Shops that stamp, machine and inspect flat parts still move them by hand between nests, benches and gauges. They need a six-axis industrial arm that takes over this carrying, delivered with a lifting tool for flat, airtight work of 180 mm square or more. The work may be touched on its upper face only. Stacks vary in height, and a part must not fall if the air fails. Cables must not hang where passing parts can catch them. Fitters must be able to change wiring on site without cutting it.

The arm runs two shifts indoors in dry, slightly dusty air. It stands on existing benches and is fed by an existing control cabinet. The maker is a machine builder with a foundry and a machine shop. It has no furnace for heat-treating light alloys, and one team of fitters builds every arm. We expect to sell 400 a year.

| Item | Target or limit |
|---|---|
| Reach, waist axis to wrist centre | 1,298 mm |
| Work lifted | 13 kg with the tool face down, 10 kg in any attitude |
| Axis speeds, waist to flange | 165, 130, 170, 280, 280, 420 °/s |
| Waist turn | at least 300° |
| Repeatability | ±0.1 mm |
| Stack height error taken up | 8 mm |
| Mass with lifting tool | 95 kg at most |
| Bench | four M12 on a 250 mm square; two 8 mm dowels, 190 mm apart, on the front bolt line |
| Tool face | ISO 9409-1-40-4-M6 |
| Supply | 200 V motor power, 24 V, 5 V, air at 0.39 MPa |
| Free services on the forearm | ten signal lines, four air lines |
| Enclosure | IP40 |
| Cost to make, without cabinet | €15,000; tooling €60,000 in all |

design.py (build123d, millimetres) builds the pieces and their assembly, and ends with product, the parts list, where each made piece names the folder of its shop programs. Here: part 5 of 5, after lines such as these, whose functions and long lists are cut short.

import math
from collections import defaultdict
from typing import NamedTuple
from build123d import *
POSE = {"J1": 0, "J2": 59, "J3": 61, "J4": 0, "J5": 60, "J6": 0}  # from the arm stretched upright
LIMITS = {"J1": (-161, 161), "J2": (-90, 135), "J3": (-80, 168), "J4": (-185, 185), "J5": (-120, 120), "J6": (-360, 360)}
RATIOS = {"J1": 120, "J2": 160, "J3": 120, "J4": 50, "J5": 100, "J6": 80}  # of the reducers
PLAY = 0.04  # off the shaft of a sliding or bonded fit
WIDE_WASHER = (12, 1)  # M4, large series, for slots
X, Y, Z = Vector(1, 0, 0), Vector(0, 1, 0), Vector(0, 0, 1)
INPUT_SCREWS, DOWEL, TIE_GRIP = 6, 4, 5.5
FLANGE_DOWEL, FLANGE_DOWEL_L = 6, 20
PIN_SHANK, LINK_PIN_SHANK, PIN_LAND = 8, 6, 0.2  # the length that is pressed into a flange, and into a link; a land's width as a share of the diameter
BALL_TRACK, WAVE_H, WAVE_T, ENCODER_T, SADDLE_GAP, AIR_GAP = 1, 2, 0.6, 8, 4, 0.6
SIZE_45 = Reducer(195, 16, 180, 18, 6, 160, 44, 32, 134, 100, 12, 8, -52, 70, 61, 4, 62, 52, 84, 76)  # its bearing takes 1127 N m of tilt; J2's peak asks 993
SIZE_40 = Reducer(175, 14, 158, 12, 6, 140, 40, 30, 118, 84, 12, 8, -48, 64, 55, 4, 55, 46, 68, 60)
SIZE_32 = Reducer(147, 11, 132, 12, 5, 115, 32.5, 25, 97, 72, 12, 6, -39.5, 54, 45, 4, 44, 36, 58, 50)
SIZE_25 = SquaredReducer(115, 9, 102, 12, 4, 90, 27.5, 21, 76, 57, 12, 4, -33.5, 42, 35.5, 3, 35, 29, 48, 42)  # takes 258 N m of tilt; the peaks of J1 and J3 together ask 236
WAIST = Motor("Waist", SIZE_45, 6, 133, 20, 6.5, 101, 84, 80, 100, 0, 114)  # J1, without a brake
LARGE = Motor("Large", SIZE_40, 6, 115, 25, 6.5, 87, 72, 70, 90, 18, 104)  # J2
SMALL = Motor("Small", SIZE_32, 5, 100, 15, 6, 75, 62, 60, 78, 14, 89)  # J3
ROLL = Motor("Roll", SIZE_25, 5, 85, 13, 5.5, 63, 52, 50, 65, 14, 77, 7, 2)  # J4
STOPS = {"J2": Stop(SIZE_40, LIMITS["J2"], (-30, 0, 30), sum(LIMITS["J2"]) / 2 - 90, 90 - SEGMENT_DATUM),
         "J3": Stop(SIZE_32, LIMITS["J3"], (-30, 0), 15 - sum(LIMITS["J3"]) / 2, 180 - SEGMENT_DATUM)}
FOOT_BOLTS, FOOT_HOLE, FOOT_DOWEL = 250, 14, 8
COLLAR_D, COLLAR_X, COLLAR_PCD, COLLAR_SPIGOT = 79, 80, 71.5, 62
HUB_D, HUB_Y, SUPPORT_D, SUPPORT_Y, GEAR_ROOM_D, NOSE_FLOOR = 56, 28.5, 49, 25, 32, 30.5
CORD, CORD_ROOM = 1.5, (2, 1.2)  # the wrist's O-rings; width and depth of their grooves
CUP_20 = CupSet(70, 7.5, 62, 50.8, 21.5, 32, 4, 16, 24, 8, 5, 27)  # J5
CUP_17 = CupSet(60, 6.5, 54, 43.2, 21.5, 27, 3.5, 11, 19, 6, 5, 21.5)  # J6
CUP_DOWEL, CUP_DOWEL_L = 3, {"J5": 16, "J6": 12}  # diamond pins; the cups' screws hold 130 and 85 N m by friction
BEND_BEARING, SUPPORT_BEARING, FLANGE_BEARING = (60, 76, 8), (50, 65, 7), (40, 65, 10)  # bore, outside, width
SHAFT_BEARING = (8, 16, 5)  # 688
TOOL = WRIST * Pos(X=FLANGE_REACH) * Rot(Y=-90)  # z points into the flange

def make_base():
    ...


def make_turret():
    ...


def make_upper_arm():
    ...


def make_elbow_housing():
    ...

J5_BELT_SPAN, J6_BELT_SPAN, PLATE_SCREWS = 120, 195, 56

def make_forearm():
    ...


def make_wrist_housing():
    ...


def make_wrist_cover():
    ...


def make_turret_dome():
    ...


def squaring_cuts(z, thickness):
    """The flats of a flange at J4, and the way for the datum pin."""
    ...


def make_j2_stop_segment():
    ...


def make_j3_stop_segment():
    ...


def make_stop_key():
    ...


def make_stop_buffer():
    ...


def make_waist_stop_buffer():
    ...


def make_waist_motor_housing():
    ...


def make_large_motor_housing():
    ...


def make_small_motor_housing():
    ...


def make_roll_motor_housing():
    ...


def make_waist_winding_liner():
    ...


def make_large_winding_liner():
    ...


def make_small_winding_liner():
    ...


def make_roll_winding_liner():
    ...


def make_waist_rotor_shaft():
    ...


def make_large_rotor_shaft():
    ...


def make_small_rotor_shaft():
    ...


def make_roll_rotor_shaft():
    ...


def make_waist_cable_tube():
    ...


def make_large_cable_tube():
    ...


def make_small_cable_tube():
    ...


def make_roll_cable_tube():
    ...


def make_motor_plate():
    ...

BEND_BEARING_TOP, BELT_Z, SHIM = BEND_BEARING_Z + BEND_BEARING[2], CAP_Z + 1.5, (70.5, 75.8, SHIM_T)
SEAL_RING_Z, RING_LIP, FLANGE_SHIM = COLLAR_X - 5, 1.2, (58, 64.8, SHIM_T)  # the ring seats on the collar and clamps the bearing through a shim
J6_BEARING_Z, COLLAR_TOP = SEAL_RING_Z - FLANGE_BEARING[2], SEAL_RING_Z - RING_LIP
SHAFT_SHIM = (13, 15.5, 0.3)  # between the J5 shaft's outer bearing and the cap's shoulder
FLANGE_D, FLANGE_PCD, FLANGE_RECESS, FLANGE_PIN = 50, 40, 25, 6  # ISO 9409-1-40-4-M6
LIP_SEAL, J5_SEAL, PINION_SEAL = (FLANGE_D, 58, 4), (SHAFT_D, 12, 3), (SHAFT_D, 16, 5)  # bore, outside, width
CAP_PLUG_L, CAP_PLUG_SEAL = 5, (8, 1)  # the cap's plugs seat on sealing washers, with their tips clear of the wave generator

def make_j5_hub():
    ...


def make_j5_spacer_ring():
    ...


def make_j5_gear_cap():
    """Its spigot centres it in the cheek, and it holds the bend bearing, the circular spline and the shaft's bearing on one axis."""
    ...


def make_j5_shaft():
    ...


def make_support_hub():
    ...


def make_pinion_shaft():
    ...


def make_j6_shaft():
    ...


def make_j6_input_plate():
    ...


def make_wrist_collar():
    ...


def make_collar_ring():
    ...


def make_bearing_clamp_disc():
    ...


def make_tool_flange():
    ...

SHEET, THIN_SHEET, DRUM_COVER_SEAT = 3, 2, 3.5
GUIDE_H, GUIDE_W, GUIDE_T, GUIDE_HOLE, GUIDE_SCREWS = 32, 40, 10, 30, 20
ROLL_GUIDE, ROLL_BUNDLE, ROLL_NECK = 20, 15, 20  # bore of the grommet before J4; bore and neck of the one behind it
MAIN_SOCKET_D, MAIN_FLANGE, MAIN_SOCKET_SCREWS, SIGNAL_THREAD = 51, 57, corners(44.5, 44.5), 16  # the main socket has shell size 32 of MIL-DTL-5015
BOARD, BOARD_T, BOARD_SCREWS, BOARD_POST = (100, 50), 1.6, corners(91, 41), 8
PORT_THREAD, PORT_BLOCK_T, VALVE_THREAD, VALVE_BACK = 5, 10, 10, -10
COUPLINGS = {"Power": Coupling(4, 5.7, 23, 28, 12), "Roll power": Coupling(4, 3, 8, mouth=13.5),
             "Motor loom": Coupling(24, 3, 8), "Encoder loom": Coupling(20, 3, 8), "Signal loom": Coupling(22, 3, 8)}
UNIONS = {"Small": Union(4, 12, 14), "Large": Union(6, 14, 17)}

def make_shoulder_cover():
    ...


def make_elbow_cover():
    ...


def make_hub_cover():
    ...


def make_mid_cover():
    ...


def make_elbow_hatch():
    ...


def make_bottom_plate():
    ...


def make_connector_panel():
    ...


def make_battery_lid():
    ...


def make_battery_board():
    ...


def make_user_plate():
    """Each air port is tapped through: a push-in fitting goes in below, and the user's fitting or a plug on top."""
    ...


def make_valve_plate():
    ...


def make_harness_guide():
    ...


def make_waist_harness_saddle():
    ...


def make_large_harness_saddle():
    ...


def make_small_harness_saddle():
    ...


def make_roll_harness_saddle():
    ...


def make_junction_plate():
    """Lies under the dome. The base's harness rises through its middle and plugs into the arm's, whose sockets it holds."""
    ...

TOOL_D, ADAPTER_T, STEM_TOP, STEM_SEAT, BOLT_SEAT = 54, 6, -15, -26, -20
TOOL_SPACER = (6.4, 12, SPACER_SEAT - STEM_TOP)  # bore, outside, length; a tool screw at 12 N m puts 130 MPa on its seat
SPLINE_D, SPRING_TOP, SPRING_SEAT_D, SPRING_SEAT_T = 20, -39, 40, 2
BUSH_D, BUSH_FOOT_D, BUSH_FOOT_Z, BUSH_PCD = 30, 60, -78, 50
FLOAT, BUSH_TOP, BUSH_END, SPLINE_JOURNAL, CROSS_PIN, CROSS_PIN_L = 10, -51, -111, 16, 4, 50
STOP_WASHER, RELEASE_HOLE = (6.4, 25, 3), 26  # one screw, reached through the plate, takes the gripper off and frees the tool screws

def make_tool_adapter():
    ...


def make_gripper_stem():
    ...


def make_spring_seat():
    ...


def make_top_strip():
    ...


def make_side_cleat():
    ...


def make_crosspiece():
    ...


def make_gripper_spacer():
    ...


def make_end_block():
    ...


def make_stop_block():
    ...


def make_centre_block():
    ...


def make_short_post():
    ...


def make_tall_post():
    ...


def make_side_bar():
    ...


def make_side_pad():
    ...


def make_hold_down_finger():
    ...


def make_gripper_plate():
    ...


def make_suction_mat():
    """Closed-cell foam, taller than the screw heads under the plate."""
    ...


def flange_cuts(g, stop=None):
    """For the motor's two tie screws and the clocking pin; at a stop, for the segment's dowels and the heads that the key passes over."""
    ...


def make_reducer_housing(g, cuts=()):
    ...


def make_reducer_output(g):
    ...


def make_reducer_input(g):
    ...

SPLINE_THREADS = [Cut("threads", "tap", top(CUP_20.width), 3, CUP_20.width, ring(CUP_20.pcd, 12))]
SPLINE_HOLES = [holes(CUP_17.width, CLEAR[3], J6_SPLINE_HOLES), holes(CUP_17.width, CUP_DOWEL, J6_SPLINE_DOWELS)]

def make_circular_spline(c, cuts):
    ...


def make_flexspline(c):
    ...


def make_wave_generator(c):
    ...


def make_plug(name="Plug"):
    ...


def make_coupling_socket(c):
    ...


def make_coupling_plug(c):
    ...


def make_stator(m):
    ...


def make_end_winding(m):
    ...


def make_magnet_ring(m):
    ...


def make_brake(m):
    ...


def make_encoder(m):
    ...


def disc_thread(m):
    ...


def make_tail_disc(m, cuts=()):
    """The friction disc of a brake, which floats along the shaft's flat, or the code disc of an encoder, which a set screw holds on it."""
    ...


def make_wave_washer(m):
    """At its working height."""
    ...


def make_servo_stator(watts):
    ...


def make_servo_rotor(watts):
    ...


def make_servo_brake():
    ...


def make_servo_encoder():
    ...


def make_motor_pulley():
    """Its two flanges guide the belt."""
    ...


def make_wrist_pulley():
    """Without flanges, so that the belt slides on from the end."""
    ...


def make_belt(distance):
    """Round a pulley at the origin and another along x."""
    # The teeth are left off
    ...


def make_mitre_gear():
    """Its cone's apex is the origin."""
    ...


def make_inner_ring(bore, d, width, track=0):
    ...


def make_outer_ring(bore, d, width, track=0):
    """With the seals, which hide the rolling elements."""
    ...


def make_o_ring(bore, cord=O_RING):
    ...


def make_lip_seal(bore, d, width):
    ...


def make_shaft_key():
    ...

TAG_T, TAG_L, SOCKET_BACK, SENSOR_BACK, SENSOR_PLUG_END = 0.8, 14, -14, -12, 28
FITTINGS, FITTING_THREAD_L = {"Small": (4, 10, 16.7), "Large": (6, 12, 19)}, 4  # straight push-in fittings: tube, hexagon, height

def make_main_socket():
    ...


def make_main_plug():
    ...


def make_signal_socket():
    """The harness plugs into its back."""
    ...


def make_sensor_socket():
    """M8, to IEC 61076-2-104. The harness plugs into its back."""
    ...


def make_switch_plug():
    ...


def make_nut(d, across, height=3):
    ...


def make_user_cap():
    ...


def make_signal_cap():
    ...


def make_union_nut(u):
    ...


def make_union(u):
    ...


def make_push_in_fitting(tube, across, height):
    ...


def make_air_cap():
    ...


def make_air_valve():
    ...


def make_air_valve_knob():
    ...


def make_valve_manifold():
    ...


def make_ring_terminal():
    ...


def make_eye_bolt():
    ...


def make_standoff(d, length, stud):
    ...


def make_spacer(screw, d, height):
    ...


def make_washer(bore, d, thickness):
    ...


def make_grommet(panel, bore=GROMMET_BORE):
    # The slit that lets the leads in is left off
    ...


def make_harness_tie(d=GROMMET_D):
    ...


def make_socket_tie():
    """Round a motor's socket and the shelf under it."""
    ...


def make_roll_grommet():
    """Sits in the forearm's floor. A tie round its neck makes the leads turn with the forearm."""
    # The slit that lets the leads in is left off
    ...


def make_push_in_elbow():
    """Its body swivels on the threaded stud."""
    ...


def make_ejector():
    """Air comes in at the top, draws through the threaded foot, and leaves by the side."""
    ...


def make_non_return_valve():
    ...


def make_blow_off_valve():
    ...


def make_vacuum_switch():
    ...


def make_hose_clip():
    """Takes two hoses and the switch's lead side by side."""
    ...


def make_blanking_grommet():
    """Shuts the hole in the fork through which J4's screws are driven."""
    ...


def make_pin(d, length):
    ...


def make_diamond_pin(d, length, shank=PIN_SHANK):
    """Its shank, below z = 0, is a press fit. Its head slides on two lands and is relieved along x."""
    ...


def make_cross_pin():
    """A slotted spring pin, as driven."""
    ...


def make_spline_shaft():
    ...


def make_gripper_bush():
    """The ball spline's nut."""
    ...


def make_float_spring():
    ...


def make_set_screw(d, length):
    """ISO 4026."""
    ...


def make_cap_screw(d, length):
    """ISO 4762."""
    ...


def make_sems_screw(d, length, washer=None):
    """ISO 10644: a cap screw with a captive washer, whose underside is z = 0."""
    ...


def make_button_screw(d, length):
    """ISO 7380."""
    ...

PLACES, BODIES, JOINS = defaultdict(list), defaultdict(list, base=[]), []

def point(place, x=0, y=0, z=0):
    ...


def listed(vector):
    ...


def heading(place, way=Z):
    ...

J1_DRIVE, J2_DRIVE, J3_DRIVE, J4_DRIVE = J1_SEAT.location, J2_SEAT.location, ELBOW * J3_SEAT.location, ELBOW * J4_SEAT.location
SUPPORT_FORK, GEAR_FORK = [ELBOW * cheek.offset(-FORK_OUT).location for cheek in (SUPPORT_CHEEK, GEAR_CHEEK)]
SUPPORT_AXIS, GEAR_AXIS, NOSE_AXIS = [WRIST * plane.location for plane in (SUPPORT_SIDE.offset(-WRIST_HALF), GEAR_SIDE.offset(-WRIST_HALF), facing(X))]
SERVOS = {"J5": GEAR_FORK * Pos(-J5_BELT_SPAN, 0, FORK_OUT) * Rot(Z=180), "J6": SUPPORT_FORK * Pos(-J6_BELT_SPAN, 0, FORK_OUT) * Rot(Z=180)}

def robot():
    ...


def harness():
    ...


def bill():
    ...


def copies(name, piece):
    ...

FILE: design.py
def hinge(name, carrier, moves, place, way=Z):
    limits = {"range": [end - POSE[name] for end in LIMITS[name]]} if name in LIMITS else {}
    return {"name": name, "type": "hinge", "on": carrier, "moves": moves, "at": listed(place.position), "axis": heading(place, way), **limits}


if __name__ == "__main__":
    order = robot().steps
    assembly = Compound(children=[
        *copies("Base", make_base()),  # Base
        *copies("Turret", make_turret()),  # Turret
        *copies("Turret dome", make_turret_dome()),  # Turret dome
        *copies("Upper arm", make_upper_arm()),  # Upper arm
        *copies("Elbow housing", make_elbow_housing()),  # Elbow housing
        *copies("Forearm", make_forearm()),  # Forearm
        *copies("Wrist housing", make_wrist_housing()),  # Wrist housing
        *copies("Wrist cover", make_wrist_cover()),  # Wrist cover
        *copies("Shoulder cover", make_shoulder_cover()),  # Shoulder cover
        *copies("Elbow cover", make_elbow_cover()),  # Elbow cover
        *copies("Hub cover", make_hub_cover()),  # Hub cover
        *copies("Mid cover", make_mid_cover()),  # Mid cover
        *copies("Elbow hatch", make_elbow_hatch()),  # Elbow hatch
        *copies("User plate", make_user_plate()),  # User plate
        *copies("Valve plate", make_valve_plate()),  # Valve plate
        *copies("Connector panel", make_connector_panel()),  # Connector panel
        *copies("Battery lid", make_battery_lid()),  # Battery lid
        *copies("Bottom plate", make_bottom_plate()),  # Bottom plate
        *copies("Motor plate", make_motor_plate()),  # Motor plate
        *copies("Waist harness saddle", make_waist_harness_saddle()),  # Waist harness saddle
        *copies("Large harness saddle", make_large_harness_saddle()),  # Large harness saddle
        *copies("Small harness saddle", make_small_harness_saddle()),  # Small harness saddle
        *copies("Roll harness saddle", make_roll_harness_saddle()),  # Roll harness saddle
        *copies("Junction plate", make_junction_plate()),  # Junction plate
        *copies("Waist motor housing", make_waist_motor_housing()),  # Waist motor housing
        *copies("Large motor housing", make_large_motor_housing()),  # Large motor housing
        *copies("Small motor housing", make_small_motor_housing()),  # Small motor housing
        *copies("Roll motor housing", make_roll_motor_housing()),  # Roll motor housing
        *copies("Waist winding liner", make_waist_winding_liner()),  # Waist winding liner
        *copies("Large winding liner", make_large_winding_liner()),  # Large winding liner
        *copies("Small winding liner", make_small_winding_liner()),  # Small winding liner
        *copies("Roll winding liner", make_roll_winding_liner()),  # Roll winding liner
        *copies("J5 gear cap", make_j5_gear_cap()),  # J5 gear cap
        *copies("Support hub", make_support_hub()),  # Support hub
        *copies("J6 input plate", make_j6_input_plate()),  # J6 input plate
        *copies("Harness guide", make_harness_guide()),  # Harness guide
        *copies("Tool adapter", make_tool_adapter()),  # Tool adapter
        *copies("Gripper plate", make_gripper_plate()),  # Gripper plate
        *copies("Crosspiece", make_crosspiece()),  # Crosspiece
        *copies("End block", make_end_block()),  # End block
        *copies("Stop block", make_stop_block()),  # Stop block
        *copies("Centre block", make_centre_block()),  # Centre block
        *copies("Short post", make_short_post()),  # Short post
        *copies("Tall post", make_tall_post()),  # Tall post
        *copies("Side bar", make_side_bar()),  # Side bar
        *copies("Gripper spacer", make_gripper_spacer()),  # Gripper spacer
        *copies("Side pad", make_side_pad()),  # Side pad
        *copies("Side cleat", make_side_cleat()),  # Side cleat
        *copies("Top strip", make_top_strip()),  # Top strip
        *copies("Hold-down finger", make_hold_down_finger()),  # Hold-down finger
        *copies("J5 shaft", make_j5_shaft()),  # J5 shaft
        *copies("Pinion shaft", make_pinion_shaft()),  # Pinion shaft
        *copies("J6 shaft", make_j6_shaft()),  # J6 shaft
        *copies("J5 spacer ring", make_j5_spacer_ring()),  # J5 spacer ring
        *copies("Waist rotor shaft", make_waist_rotor_shaft()),  # Waist rotor shaft
        *copies("Large rotor shaft", make_large_rotor_shaft()),  # Large rotor shaft
        *copies("Small rotor shaft", make_small_rotor_shaft()),  # Small rotor shaft
        *copies("Roll rotor shaft", make_roll_rotor_shaft()),  # Roll rotor shaft
        *copies("Stop key", make_stop_key()),  # Stop key
        *copies("J2 stop segment", make_j2_stop_segment()),  # J2 stop segment
        *copies("J3 stop segment", make_j3_stop_segment()),  # J3 stop segment
        *copies("J5 hub", make_j5_hub()),  # J5 hub
        *copies("Wrist collar", make_wrist_collar()),  # Wrist collar
        *copies("Collar ring", make_collar_ring()),  # Collar ring
        *copies("Bearing clamp disc", make_bearing_clamp_disc()),  # Bearing clamp disc
        *copies("Tool flange", make_tool_flange()),  # Tool flange
        *copies("Gripper stem", make_gripper_stem()),  # Gripper stem
        *copies("Spring seat", make_spring_seat()),  # Spring seat
        *copies("Suction mat", make_suction_mat()),  # Suction mat
        *copies("Stop buffer", make_stop_buffer()),  # Stop buffer
        *copies("Waist stop buffer", make_waist_stop_buffer()),  # Waist stop buffer
        *copies("Waist cable tube", make_waist_cable_tube()),  # Waist cable tube
        *copies("Large cable tube", make_large_cable_tube()),  # Large cable tube
        *copies("Small cable tube", make_small_cable_tube()),  # Small cable tube
        *copies("Roll cable tube", make_roll_cable_tube()),  # Roll cable tube
        *copies("Battery board", make_battery_board()),  # Battery board
        *copies("J1 reducer housing", make_reducer_housing(SIZE_45, flange_cuts(SIZE_45))),  # J1 reducer housing
        *copies("J1 reducer output", make_reducer_output(SIZE_45)),  # J1 reducer output
        *copies("J1 reducer input", make_reducer_input(SIZE_45)),  # J1 reducer input
        *copies("J2 reducer housing", make_reducer_housing(SIZE_40, flange_cuts(SIZE_40, STOPS["J2"]))),  # J2 reducer housing
        *copies("J2 reducer output", make_reducer_output(SIZE_40)),  # J2 reducer output
        *copies("J2 reducer input", make_reducer_input(SIZE_40)),  # J2 reducer input
        *copies("J3 reducer housing", make_reducer_housing(SIZE_32, flange_cuts(SIZE_32, STOPS["J3"]))),  # J3 reducer housing
        *copies("J3 reducer output", make_reducer_output(SIZE_32)),  # J3 reducer output
        *copies("J3 reducer input", make_reducer_input(SIZE_32)),  # J3 reducer input
        *copies("J4 reducer housing", make_reducer_housing(SIZE_25, flange_cuts(SIZE_25) + squaring_cuts(SIZE_25.flange_t, SIZE_25.flange_t))),  # J4 reducer housing
        *copies("J4 reducer output", make_reducer_output(SIZE_25)),  # J4 reducer output
        *copies("J4 reducer input", make_reducer_input(SIZE_25)),  # J4 reducer input
        *copies("Waist stator", make_stator(WAIST)),  # Waist stator
        *copies("Waist end winding", make_end_winding(WAIST)),  # Waist end winding
        *copies("Waist magnet ring", make_magnet_ring(WAIST)),  # Waist magnet ring
        *copies("Waist encoder", make_encoder(WAIST)),  # Waist encoder
        *copies("Waist encoder disc", make_tail_disc(WAIST, disc_thread(WAIST))),  # Waist encoder disc
        *copies("Waist O-ring", make_o_ring(WAIST.gear.body_d)),  # Waist O-ring
        *copies("Large stator", make_stator(LARGE)),  # Large stator
        *copies("Large end winding", make_end_winding(LARGE)),  # Large end winding
        *copies("Large magnet ring", make_magnet_ring(LARGE)),  # Large magnet ring
        *copies("Large brake", make_brake(LARGE)),  # Large brake
        *copies("Large brake disc", make_tail_disc(LARGE)),  # Large brake disc
        *copies("Large encoder", make_encoder(LARGE)),  # Large encoder
        *copies("Large encoder disc", make_tail_disc(LARGE, disc_thread(LARGE))),  # Large encoder disc
        *copies("Large O-ring", make_o_ring(LARGE.gear.body_d)),  # Large O-ring
        *copies("Small stator", make_stator(SMALL)),  # Small stator
        *copies("Small end winding", make_end_winding(SMALL)),  # Small end winding
        *copies("Small magnet ring", make_magnet_ring(SMALL)),  # Small magnet ring
        *copies("Small brake", make_brake(SMALL)),  # Small brake
        *copies("Small brake disc", make_tail_disc(SMALL)),  # Small brake disc
        *copies("Small encoder", make_encoder(SMALL)),  # Small encoder
        *copies("Small encoder disc", make_tail_disc(SMALL, disc_thread(SMALL))),  # Small encoder disc
        *copies("Small O-ring", make_o_ring(SMALL.gear.body_d)),  # Small O-ring
        *copies("Roll stator", make_stator(ROLL)),  # Roll stator
        *copies("Roll end winding", make_end_winding(ROLL)),  # Roll end winding
        *copies("Roll magnet ring", make_magnet_ring(ROLL)),  # Roll magnet ring
        *copies("Roll brake", make_brake(ROLL)),  # Roll brake
        *copies("Roll brake disc", make_tail_disc(ROLL)),  # Roll brake disc
        *copies("Roll encoder", make_encoder(ROLL)),  # Roll encoder
        *copies("Roll encoder disc", make_tail_disc(ROLL, disc_thread(ROLL))),  # Roll encoder disc
        *copies("Roll O-ring", make_o_ring(ROLL.gear.body_d)),  # Roll O-ring
        *copies("Waist wave washer", make_wave_washer(WAIST)),  # Waist wave washer
        *copies("Large wave washer", make_wave_washer(LARGE)),  # Large wave washer
        *copies("Small wave washer", make_wave_washer(SMALL)),  # Small wave washer
        *copies("Roll wave washer", make_wave_washer(ROLL)),  # Roll wave washer
        *copies("Waist tail bearing inner ring", make_inner_ring(*WAIST.bearing, BALL_TRACK)),  # Waist tail bearing inner ring
        *copies("Waist tail bearing outer ring", make_outer_ring(*WAIST.bearing, BALL_TRACK)),  # Waist tail bearing outer ring
        *copies("Large tail bearing inner ring", make_inner_ring(*LARGE.bearing, BALL_TRACK)),  # Large tail bearing inner ring
        *copies("Large tail bearing outer ring", make_outer_ring(*LARGE.bearing, BALL_TRACK)),  # Large tail bearing outer ring
        *copies("Small tail bearing inner ring", make_inner_ring(*SMALL.bearing, BALL_TRACK)),  # Small tail bearing inner ring
        *copies("Small tail bearing outer ring", make_outer_ring(*SMALL.bearing, BALL_TRACK)),  # Small tail bearing outer ring
        *copies("Roll tail bearing inner ring", make_inner_ring(*ROLL.bearing, BALL_TRACK)),  # Roll tail bearing inner ring
        *copies("Roll tail bearing outer ring", make_outer_ring(*ROLL.bearing, BALL_TRACK)),  # Roll tail bearing outer ring
        *copies("Bend bearing inner ring", make_inner_ring(*BEND_BEARING)),  # Bend bearing inner ring
        *copies("Bend bearing outer ring", make_outer_ring(*BEND_BEARING)),  # Bend bearing outer ring
        *copies("Support bearing inner ring", make_inner_ring(*SUPPORT_BEARING)),  # Support bearing inner ring
        *copies("Support bearing outer ring", make_outer_ring(*SUPPORT_BEARING)),  # Support bearing outer ring
        *copies("Flange bearing inner ring", make_inner_ring(*FLANGE_BEARING)),  # Flange bearing inner ring
        *copies("Flange bearing outer ring", make_outer_ring(*FLANGE_BEARING)),  # Flange bearing outer ring
        *copies("Shaft bearing inner ring", make_inner_ring(*SHAFT_BEARING)),  # Shaft bearing inner ring
        *copies("Shaft bearing outer ring", make_outer_ring(*SHAFT_BEARING)),  # Shaft bearing outer ring
        *copies("J5 circular spline", make_circular_spline(CUP_20, SPLINE_THREADS)),  # J5 circular spline
        *copies("J5 flexspline", make_flexspline(CUP_20)),  # J5 flexspline
        *copies("J5 wave generator", make_wave_generator(CUP_20)),  # J5 wave generator
        *copies("J6 circular spline", make_circular_spline(CUP_17, SPLINE_HOLES)),  # J6 circular spline
        *copies("J6 flexspline", make_flexspline(CUP_17)),  # J6 flexspline
        *copies("J6 wave generator", make_wave_generator(CUP_17)),  # J6 wave generator
        *copies("Servo 150 W stator", make_servo_stator(150)),  # Servo 150 W stator
        *copies("Servo 150 W rotor", make_servo_rotor(150)),  # Servo 150 W rotor
        *copies("Servo 150 W brake", make_servo_brake()),  # Servo 150 W brake
        *copies("Servo 150 W encoder", make_servo_encoder()),  # Servo 150 W encoder
        *copies("Servo 100 W stator", make_servo_stator(100)),  # Servo 100 W stator
        *copies("Servo 100 W rotor", make_servo_rotor(100)),  # Servo 100 W rotor
        *copies("Servo 100 W brake", make_servo_brake()),  # Servo 100 W brake
        *copies("Servo 100 W encoder", make_servo_encoder()),  # Servo 100 W encoder
        *copies("Wrist motor pulley", make_motor_pulley()),  # Wrist motor pulley
        *copies("Wrist pulley", make_wrist_pulley()),  # Wrist pulley
        *copies("J5 belt", make_belt(J5_BELT_SPAN)),  # J5 belt
        *copies("J6 belt", make_belt(J6_BELT_SPAN)),  # J6 belt
        *copies("Waist saddle post", make_standoff(4, WAIST.post, 8)),  # Waist saddle post
        *copies("Large saddle post", make_standoff(4, LARGE.post, 8)),  # Large saddle post
        *copies("Small saddle post", make_standoff(4, SMALL.post, 8)),  # Small saddle post
        *copies("Roll saddle post", make_standoff(4, ROLL.post, 8)),  # Roll saddle post
        *copies("Board post", make_standoff(3, BOARD_POST, 0)),  # Board post
        *copies("Large grommet", make_grommet(THIN_SHEET)),  # Large grommet
        *copies("Small grommet", make_grommet(THIN_SHEET, ROLL_GUIDE)),  # Small grommet
        *copies("Guide bush", make_grommet(GUIDE_T)),  # Guide bush
        *copies("Harness tie", make_harness_tie()),  # Harness tie
        *copies("Small harness tie", make_harness_tie(ROLL_NECK)),  # Small harness tie
        *copies("Socket tie", make_socket_tie()),  # Socket tie
        *copies("Roll grommet", make_roll_grommet()),  # Roll grommet
        *copies("Servo plug", make_plug("Servo plug")),  # Servo plug
        *copies("Brake plug", make_plug("Brake plug")),  # Brake plug
        *copies("Valve plug", make_plug("Valve plug")),  # Valve plug
        *copies("Signal plug", make_plug("Signal plug")),  # Signal plug
        *copies("Sensor plug", make_plug("Sensor plug")),  # Sensor plug
        *copies("Power socket", make_coupling_socket(COUPLINGS["Power"])),  # Power socket
        *copies("Power plug", make_coupling_plug(COUPLINGS["Power"])),  # Power plug
        *copies("Roll power socket", make_coupling_socket(COUPLINGS["Roll power"])),  # Roll power socket
        *copies("Roll power plug", make_coupling_plug(COUPLINGS["Roll power"])),  # Roll power plug
        *copies("Motor loom socket", make_coupling_socket(COUPLINGS["Motor loom"])),  # Motor loom socket
        *copies("Motor loom plug", make_coupling_plug(COUPLINGS["Motor loom"])),  # Motor loom plug
        *copies("Encoder loom socket", make_coupling_socket(COUPLINGS["Encoder loom"])),  # Encoder loom socket
        *copies("Encoder loom plug", make_coupling_plug(COUPLINGS["Encoder loom"])),  # Encoder loom plug
        *copies("Signal loom socket", make_coupling_socket(COUPLINGS["Signal loom"])),  # Signal loom socket
        *copies("Signal loom plug", make_coupling_plug(COUPLINGS["Signal loom"])),  # Signal loom plug
        *copies("Socket nut", make_nut(SIGNAL_THREAD, 19)),  # Socket nut
        *copies("Earth nut", make_nut(4, 7, 3.2)),  # Earth nut
        *copies("Valve nut", make_nut(VALVE_THREAD, 14)),  # Valve nut
        *copies("Small bulkhead union", make_union(UNIONS["Small"])),  # Small bulkhead union
        *copies("Small union nut", make_union_nut(UNIONS["Small"])),  # Small union nut

        *copies("Small push-in fitting", make_push_in_fitting(*FITTINGS["Small"])),  # Small push-in fitting
        *copies("Large bulkhead union", make_union(UNIONS["Large"])),  # Large bulkhead union
        *copies("Large union nut", make_union_nut(UNIONS["Large"])),  # Large union nut
        *copies("Large push-in fitting", make_push_in_fitting(*FITTINGS["Large"])),  # Large push-in fitting
        *copies("Tool spacer", make_washer(TOOL_SPACER[0], TOOL_SPACER[1] - PLAY, TOOL_SPACER[2])),  # Tool spacer
        *copies("Lock washer", make_spacer(4, 8, TAG_T)),  # Lock washer
        *copies("Output diamond pin", make_diamond_pin(DOWEL, DOWEL + LINK_PIN_SHANK, LINK_PIN_SHANK)),  # Output diamond pin
        *copies("Flange diamond pin", make_diamond_pin(FLANGE_DOWEL, FLANGE_DOWEL_L)),  # Flange diamond pin
        *copies("Flange dowel", make_pin(FLANGE_DOWEL, FLANGE_DOWEL_L)),  # Flange dowel
        *copies("J5 cup dowel", make_diamond_pin(CUP_DOWEL, CUP_DOWEL_L["J5"], CUP_20.boss_t)),  # J5 cup dowel
        *copies("J6 cup dowel", make_diamond_pin(CUP_DOWEL, CUP_DOWEL_L["J6"], CUP_17.boss_t)),  # J6 cup dowel
        *copies("Flange pin", make_diamond_pin(FLANGE_PIN, 22, -STEM_TOP)),  # Flange pin
        *copies("Plug", make_plug()),  # Plug
        *copies("Mitre gear", make_mitre_gear()),  # Mitre gear
        *copies("Lip seal", make_lip_seal(*LIP_SEAL)),  # Lip seal
        *copies("J5 shaft seal", make_lip_seal(*J5_SEAL)),  # J5 shaft seal
        *copies("Pinion shaft seal", make_lip_seal(*PINION_SEAL)),  # Pinion shaft seal
        *copies("Gear cap O-ring", make_o_ring(BEND_BEARING[1], CORD)),  # Gear cap O-ring
        *copies("J5 hub O-ring", make_o_ring(HUB_D, CORD)),  # J5 hub O-ring
        *copies("Support hub O-ring", make_o_ring(GEAR_ROOM_D, CORD)),  # Support hub O-ring
        *copies("Collar O-ring", make_o_ring(COLLAR_SPIGOT, CORD)),  # Collar O-ring
        *copies("Bearing shim", make_washer(*SHIM)),  # Bearing shim
        *copies("Flange shim", make_washer(*FLANGE_SHIM)),  # Flange shim
        *copies("Shaft shim", make_washer(*SHAFT_SHIM)),  # Shaft shim
        *copies("Shaft key", make_shaft_key()),  # Shaft key
        *copies("Main socket", make_main_socket()),  # Main socket
        *copies("Main plug", make_main_plug()),  # Main plug
        *copies("Cross pin", make_cross_pin()),  # Cross pin
        *copies("Signal socket", make_signal_socket()),  # Signal socket
        *copies("Sensor socket", make_sensor_socket()),  # Sensor socket
        *copies("Switch plug", make_switch_plug()),  # Switch plug
        *copies("Signal cap", make_signal_cap()),  # Signal cap
        *copies("User cap", make_user_cap()),  # User cap
        *copies("Air cap", make_air_cap()),  # Air cap
        *copies("Air valve", make_air_valve()),  # Air valve
        *copies("Air valve knob", make_air_valve_knob()),  # Air valve knob
        *copies("Valve manifold", make_valve_manifold()),  # Valve manifold
        *copies("Ring terminal", make_ring_terminal()),  # Ring terminal
        *copies("Eye bolt", make_eye_bolt()),  # Eye bolt
        *copies("Blanking grommet", make_blanking_grommet()),  # Blanking grommet
        *copies("Push-in elbow", make_push_in_elbow()),  # Push-in elbow
        *copies("Hose clip", make_hose_clip()),  # Hose clip
        *copies("Ejector", make_ejector()),  # Ejector
        *copies("Non-return valve", make_non_return_valve()),  # Non-return valve
        *copies("Blow-off valve", make_blow_off_valve()),  # Blow-off valve
        *copies("Vacuum switch", make_vacuum_switch()),  # Vacuum switch
        *copies("Spline shaft", make_spline_shaft()),  # Spline shaft
        *copies("Gripper bush", make_gripper_bush()),  # Gripper bush
        *copies("Stop washer", make_washer(*STOP_WASHER)),  # Stop washer
        *copies("Float spring", make_float_spring()),  # Float spring
        *copies("Button screw M3x5", make_button_screw(3, 5)),  # Button screw M3x5
        *copies("Button screw M3x8", make_button_screw(3, 8)),  # Button screw M3x8
        *copies("Button screw M3x16", make_button_screw(3, 16)),  # Button screw M3x16
        *copies("Button screw M4x8", make_button_screw(4, 8)),  # Button screw M4x8
        *copies("Button screw M4x10", make_button_screw(4, 10)),  # Button screw M4x10
        *copies("Button screw M4x12", make_button_screw(4, 12)),  # Button screw M4x12
        *copies("Button screw M4x20", make_button_screw(4, 20)),  # Button screw M4x20
        *copies("Cap screw M3x8", make_cap_screw(3, 8)),  # Cap screw M3x8
        *copies("Cap screw M3x10", make_cap_screw(3, 10)),  # Cap screw M3x10
        *copies("Cap screw M3x12", make_cap_screw(3, 12)),  # Cap screw M3x12
        *copies("Cap screw M3x30", make_cap_screw(3, 30)),  # Cap screw M3x30
        *copies("Cap screw M4x10", make_cap_screw(4, 10)),  # Cap screw M4x10
        *copies("Cap screw M4x12", make_cap_screw(4, 12)),  # Cap screw M4x12
        *copies("Cap screw M4x16", make_cap_screw(4, 16)),  # Cap screw M4x16
        *copies("Cap screw M4x25", make_cap_screw(4, 25)),  # Cap screw M4x25
        *copies("Cap screw M4x30", make_cap_screw(4, 30)),  # Cap screw M4x30
        *copies("Cap screw M4x35", make_cap_screw(4, 35)),  # Cap screw M4x35
        *copies("Cap screw M5x14", make_cap_screw(5, 14)),  # Cap screw M5x14
        *copies("Cap screw M5x20", make_cap_screw(5, 20)),  # Cap screw M5x20
        *copies("Cap screw M5x25", make_cap_screw(5, 25)),  # Cap screw M5x25
        *copies("Cap screw M5x30", make_cap_screw(5, 30)),  # Cap screw M5x30
        *copies("Cap screw M6x25", make_cap_screw(6, 25)),  # Cap screw M6x25
        *copies("Cap screw M6x30", make_cap_screw(6, 30)),  # Cap screw M6x30
        *copies("Cap screw M6x35", make_cap_screw(6, 35)),  # Cap screw M6x35
        *copies("Cap screw M16x25", make_cap_screw(16, 25)),  # Cap screw M16x25
        *copies("Wide sems M4x12", make_sems_screw(4, 12, WIDE_WASHER)),  # Wide sems M4x12
        *copies("Grease plug", make_sems_screw(4, CAP_PLUG_L, CAP_PLUG_SEAL)),  # Grease plug
        *copies("Sems M4x16", make_sems_screw(4, 16)),  # Sems M4x16
        *copies("Sems M6x20", make_sems_screw(6, 20)),  # Sems M6x20
        *copies("Sems M8x25", make_sems_screw(8, 25)),  # Sems M8x25
        *copies("Set screw M3x4", make_set_screw(3, 4)),  # Set screw M3x4
        *copies("Set screw M4x4", make_set_screw(4, 4)),  # Set screw M4x4
        *copies("Set screw M5x5", make_set_screw(5, 5)),  # Set screw M5x5
    ])

    product = {
        "name": "Six-axis industrial robot arm",
        "yearly": 400,
        "pieces": bill(),
        "bodies": dict(BODIES),
        "joins": JOINS,
        "joints": [
            hinge("J1", "base", "turret", J1_DRIVE), hinge("J2", "turret", "arm", J2_DRIVE), hinge("J3", "arm", "elbow", J3_DRIVE),
            hinge("J4", "elbow", "forearm", J4_DRIVE), hinge("J5", "forearm", "wrist", GEAR_FORK), hinge("J6", "wrist", "flange", NOSE_AXIS * Pos(Z=J6_BEARING_Z)),
            *[hinge(name, carrier, name, place) for name, carrier, place in (
                ("J1 rotor", "base", J1_DRIVE), ("J2 rotor", "turret", J2_DRIVE), ("J3 rotor", "elbow", J3_DRIVE), ("J4 rotor", "elbow", J4_DRIVE),
                ("J5 input", "forearm", GEAR_FORK), ("J5 rotor", "forearm", SERVOS["J5"]), ("J6 input", "wrist", NOSE_AXIS), ("J6 pinion", "wrist", SUPPORT_AXIS), ("J6 rotor", "forearm", SERVOS["J6"]))],
            {"name": "float", "type": "slide", "on": "flange", "moves": "gripper", "at": listed(point(TOOL, z=BUSH_FOOT_Z)), "axis": heading(TOOL), "range": [0, FLOAT]},
        ],
        # J1 to J6 end where the controller stops them. The buffers of J1 to J3 are touched within a degree beyond.
        "stops": [{"joint": "float", "at": 0, "between": ["Gripper bush-1", "Stop washer-1"]}, {"joint": "float", "at": FLOAT, "between": ["Gripper bush-1", "Spring seat-1"]}],
        "springs": [{"copy": "Float spring-1", "from": ["gripper", listed(point(TOOL, z=BUSH_FOOT_Z))], "to": ["flange", listed(point(TOOL, z=SPRING_TOP))]}],
        "couples": [
            *[{"follows": f"{axis} rotor", "drive": axis, "ratio": sense * RATIOS[axis], "between": [f"{axis} reducer input-1", f"{axis} reducer output-1"], "unit": True}
              for axis, sense in (("J1", -1), ("J2", -1), ("J3", 1), ("J4", -1))],
            *[{"follows": f"{axis} input", "drive": axis, "ratio": -RATIOS[axis], "between": [f"{axis} wave generator-1", f"{axis} flexspline-1"], "unit": True} for axis in ("J5", "J6")],
            {"follows": "J6 pinion", "drive": "J6 input", "ratio": -1, "between": ["Mitre gear-2", "Mitre gear-1"]},
            # This belt runs on the forearm, so the J6 motor also turns with J5 to keep the flange still; only "with" in the drives says so
            {"follows": "J6 rotor", "drive": "J6 pinion", "between": ["Wrist motor pulley-1", "Wrist pulley-1"], "belt": "J6 belt-1"},
            {"follows": "J5 rotor", "drive": "J5 input", "between": ["Wrist motor pulley-2", "Wrist pulley-2"], "belt": "J5 belt-1"},
        ],
        "drives": [  # each brake holds over three times what the load puts back through its reducer
            {"joint": "J1", "by": ["Waist stator-1", "Waist magnet ring-1"], "rated": 310, "peak": 600, "speed": 165, "brake": False},
            {"joint": "J2", "by": ["Large stator-1", "Large magnet ring-1"], "rated": 380, "peak": 800, "speed": 130, "brake": True},
            {"joint": "J3", "by": ["Small stator-1", "Small magnet ring-1"], "rated": 170, "peak": 350, "speed": 170, "brake": True},
            {"joint": "J4", "by": ["Roll stator-1", "Roll magnet ring-1"], "rated": 33, "peak": 73, "speed": 280, "brake": True},
            {"joint": "J5", "by": ["Servo 150 W stator-1", "Servo 150 W rotor-1"], "rated": 33, "peak": 82, "speed": 280, "brake": True},
            {"joint": "J6", "by": ["Servo 100 W stator-1", "Servo 100 W rotor-1"], "rated": 17, "peak": 43, "speed": 420, "brake": True, "with": "J5"},
        ],
        "tools": [{"on": "Tool flange-1", "at": listed(TOOL.position), "payload_kg": 13}],  # with the flange facing down; 10 kg in other attitudes
        # The cabinet (three-phase 200 V, 3.3 kVA) has the breaker and each rail's fuse, and feeds all rails through the main plug.
        # Its two-channel stop circuit brings all axes to rest under power (category 1), then drops the motor contactor and the brakes.
        # Without power, relays short each motor through resistors; this dynamic braking stops J1, which carries no weight and has no holding brake.
        #   200 V, six amplifiers: J1 and J2 5 A (15 peak), J3 4 A (12 peak), orange 5 mm leads; J4 to J6 1.6 A (5 peak), orange 4 mm leads
        #   24 V, 3 A, brake outputs with one return: J2 and J3 0.5 A each and J4 0.3 A, black leads; J5 and J6 0.25 A each, a pair in the motor lead
        #   24 V, 0.2 A, six valve outputs: grey lead to the manifold. Ten user lines, 30 V 1 A: grey lead between the signal sockets
        #   24 V, 20 mA and one input: grey leads to the vacuum switch. Short of -70 kPa the controller doesn't lift, or stops and sets the work down
        #   5 V, 1 A, six serial encoder inputs: white leads. 3.6 V backup, 0.2 mA: red lead from the fused battery board, joined to the encoder leads at the main socket
        #   Earth: green leads to their own studs on panel and base, and own screws in turret and upper arm; the forearm by its servos' earth cores
        #     J3's earth core ends on a stud on its saddle, whose steel posts and the drives' screws bond both motor housings and the elbow housing
        #   Air, 0.39 MPa, blue tubes: 4 mm from the inlet valve to the manifold and on to six ports; 6 mm straight through to the seventh; 4 mm from two ports to the gripper
        # Main socket, power poles: 18 phases, 2 earths. Signal poles: 24 encoder, 7 valve, 6 brake, 3 vacuum switch, 1 screen.
        # Junction: J3's motor on its own coupling. Motor loom: 12 for J4 to J6, 8 brake, 1 earth. Encoder loom: 16, 2 backup, 1 screen. Signal loom: 10 user, 7 valve, 3 vacuum switch.
        "cables": harness(),
        "order": order,
        "show": [
            {"move": {"J2": 9, "J3": -1, "J5": -8, "float": 6}, "seconds": 0.7},
            {"move": {"J2": -35, "J3": 15, "J5": 20, "float": 0}, "seconds": 0.9},
            {"move": {"J1": -100, "J2": -55, "J3": -10, "J4": 90, "J5": -105, "J6": 90}, "seconds": 1.4},
            {"move": {"J1": -60, "J2": -25, "J3": 25, "J4": 0, "J5": 0, "J6": -90}, "seconds": 1.1},
            {"move": {"J2": -5, "J5": -20, "float": 6}, "seconds": 0.6},
            {"move": {"J1": -30, "J2": -30, "J3": 15, "J5": 15, "J6": -45, "float": 0}, "seconds": 0.8},
            {"move": {"J1": 0, "J2": 0, "J3": 0, "J5": 0, "J6": 0}, "seconds": 0.8},
        ],
        "stands": False,
        "mounted": ["Base-1"],  # its four M12 bolts and two dowels go with the bench and aren't drawn
        "spec": {"grams": 85000, "volts": 200, "ip": 40, "mates": [["Tool flange-1", f"PCD {FLANGE_PCD}"], ["Base-1", f"holes {FOOT_BOLTS}"]]},
    }
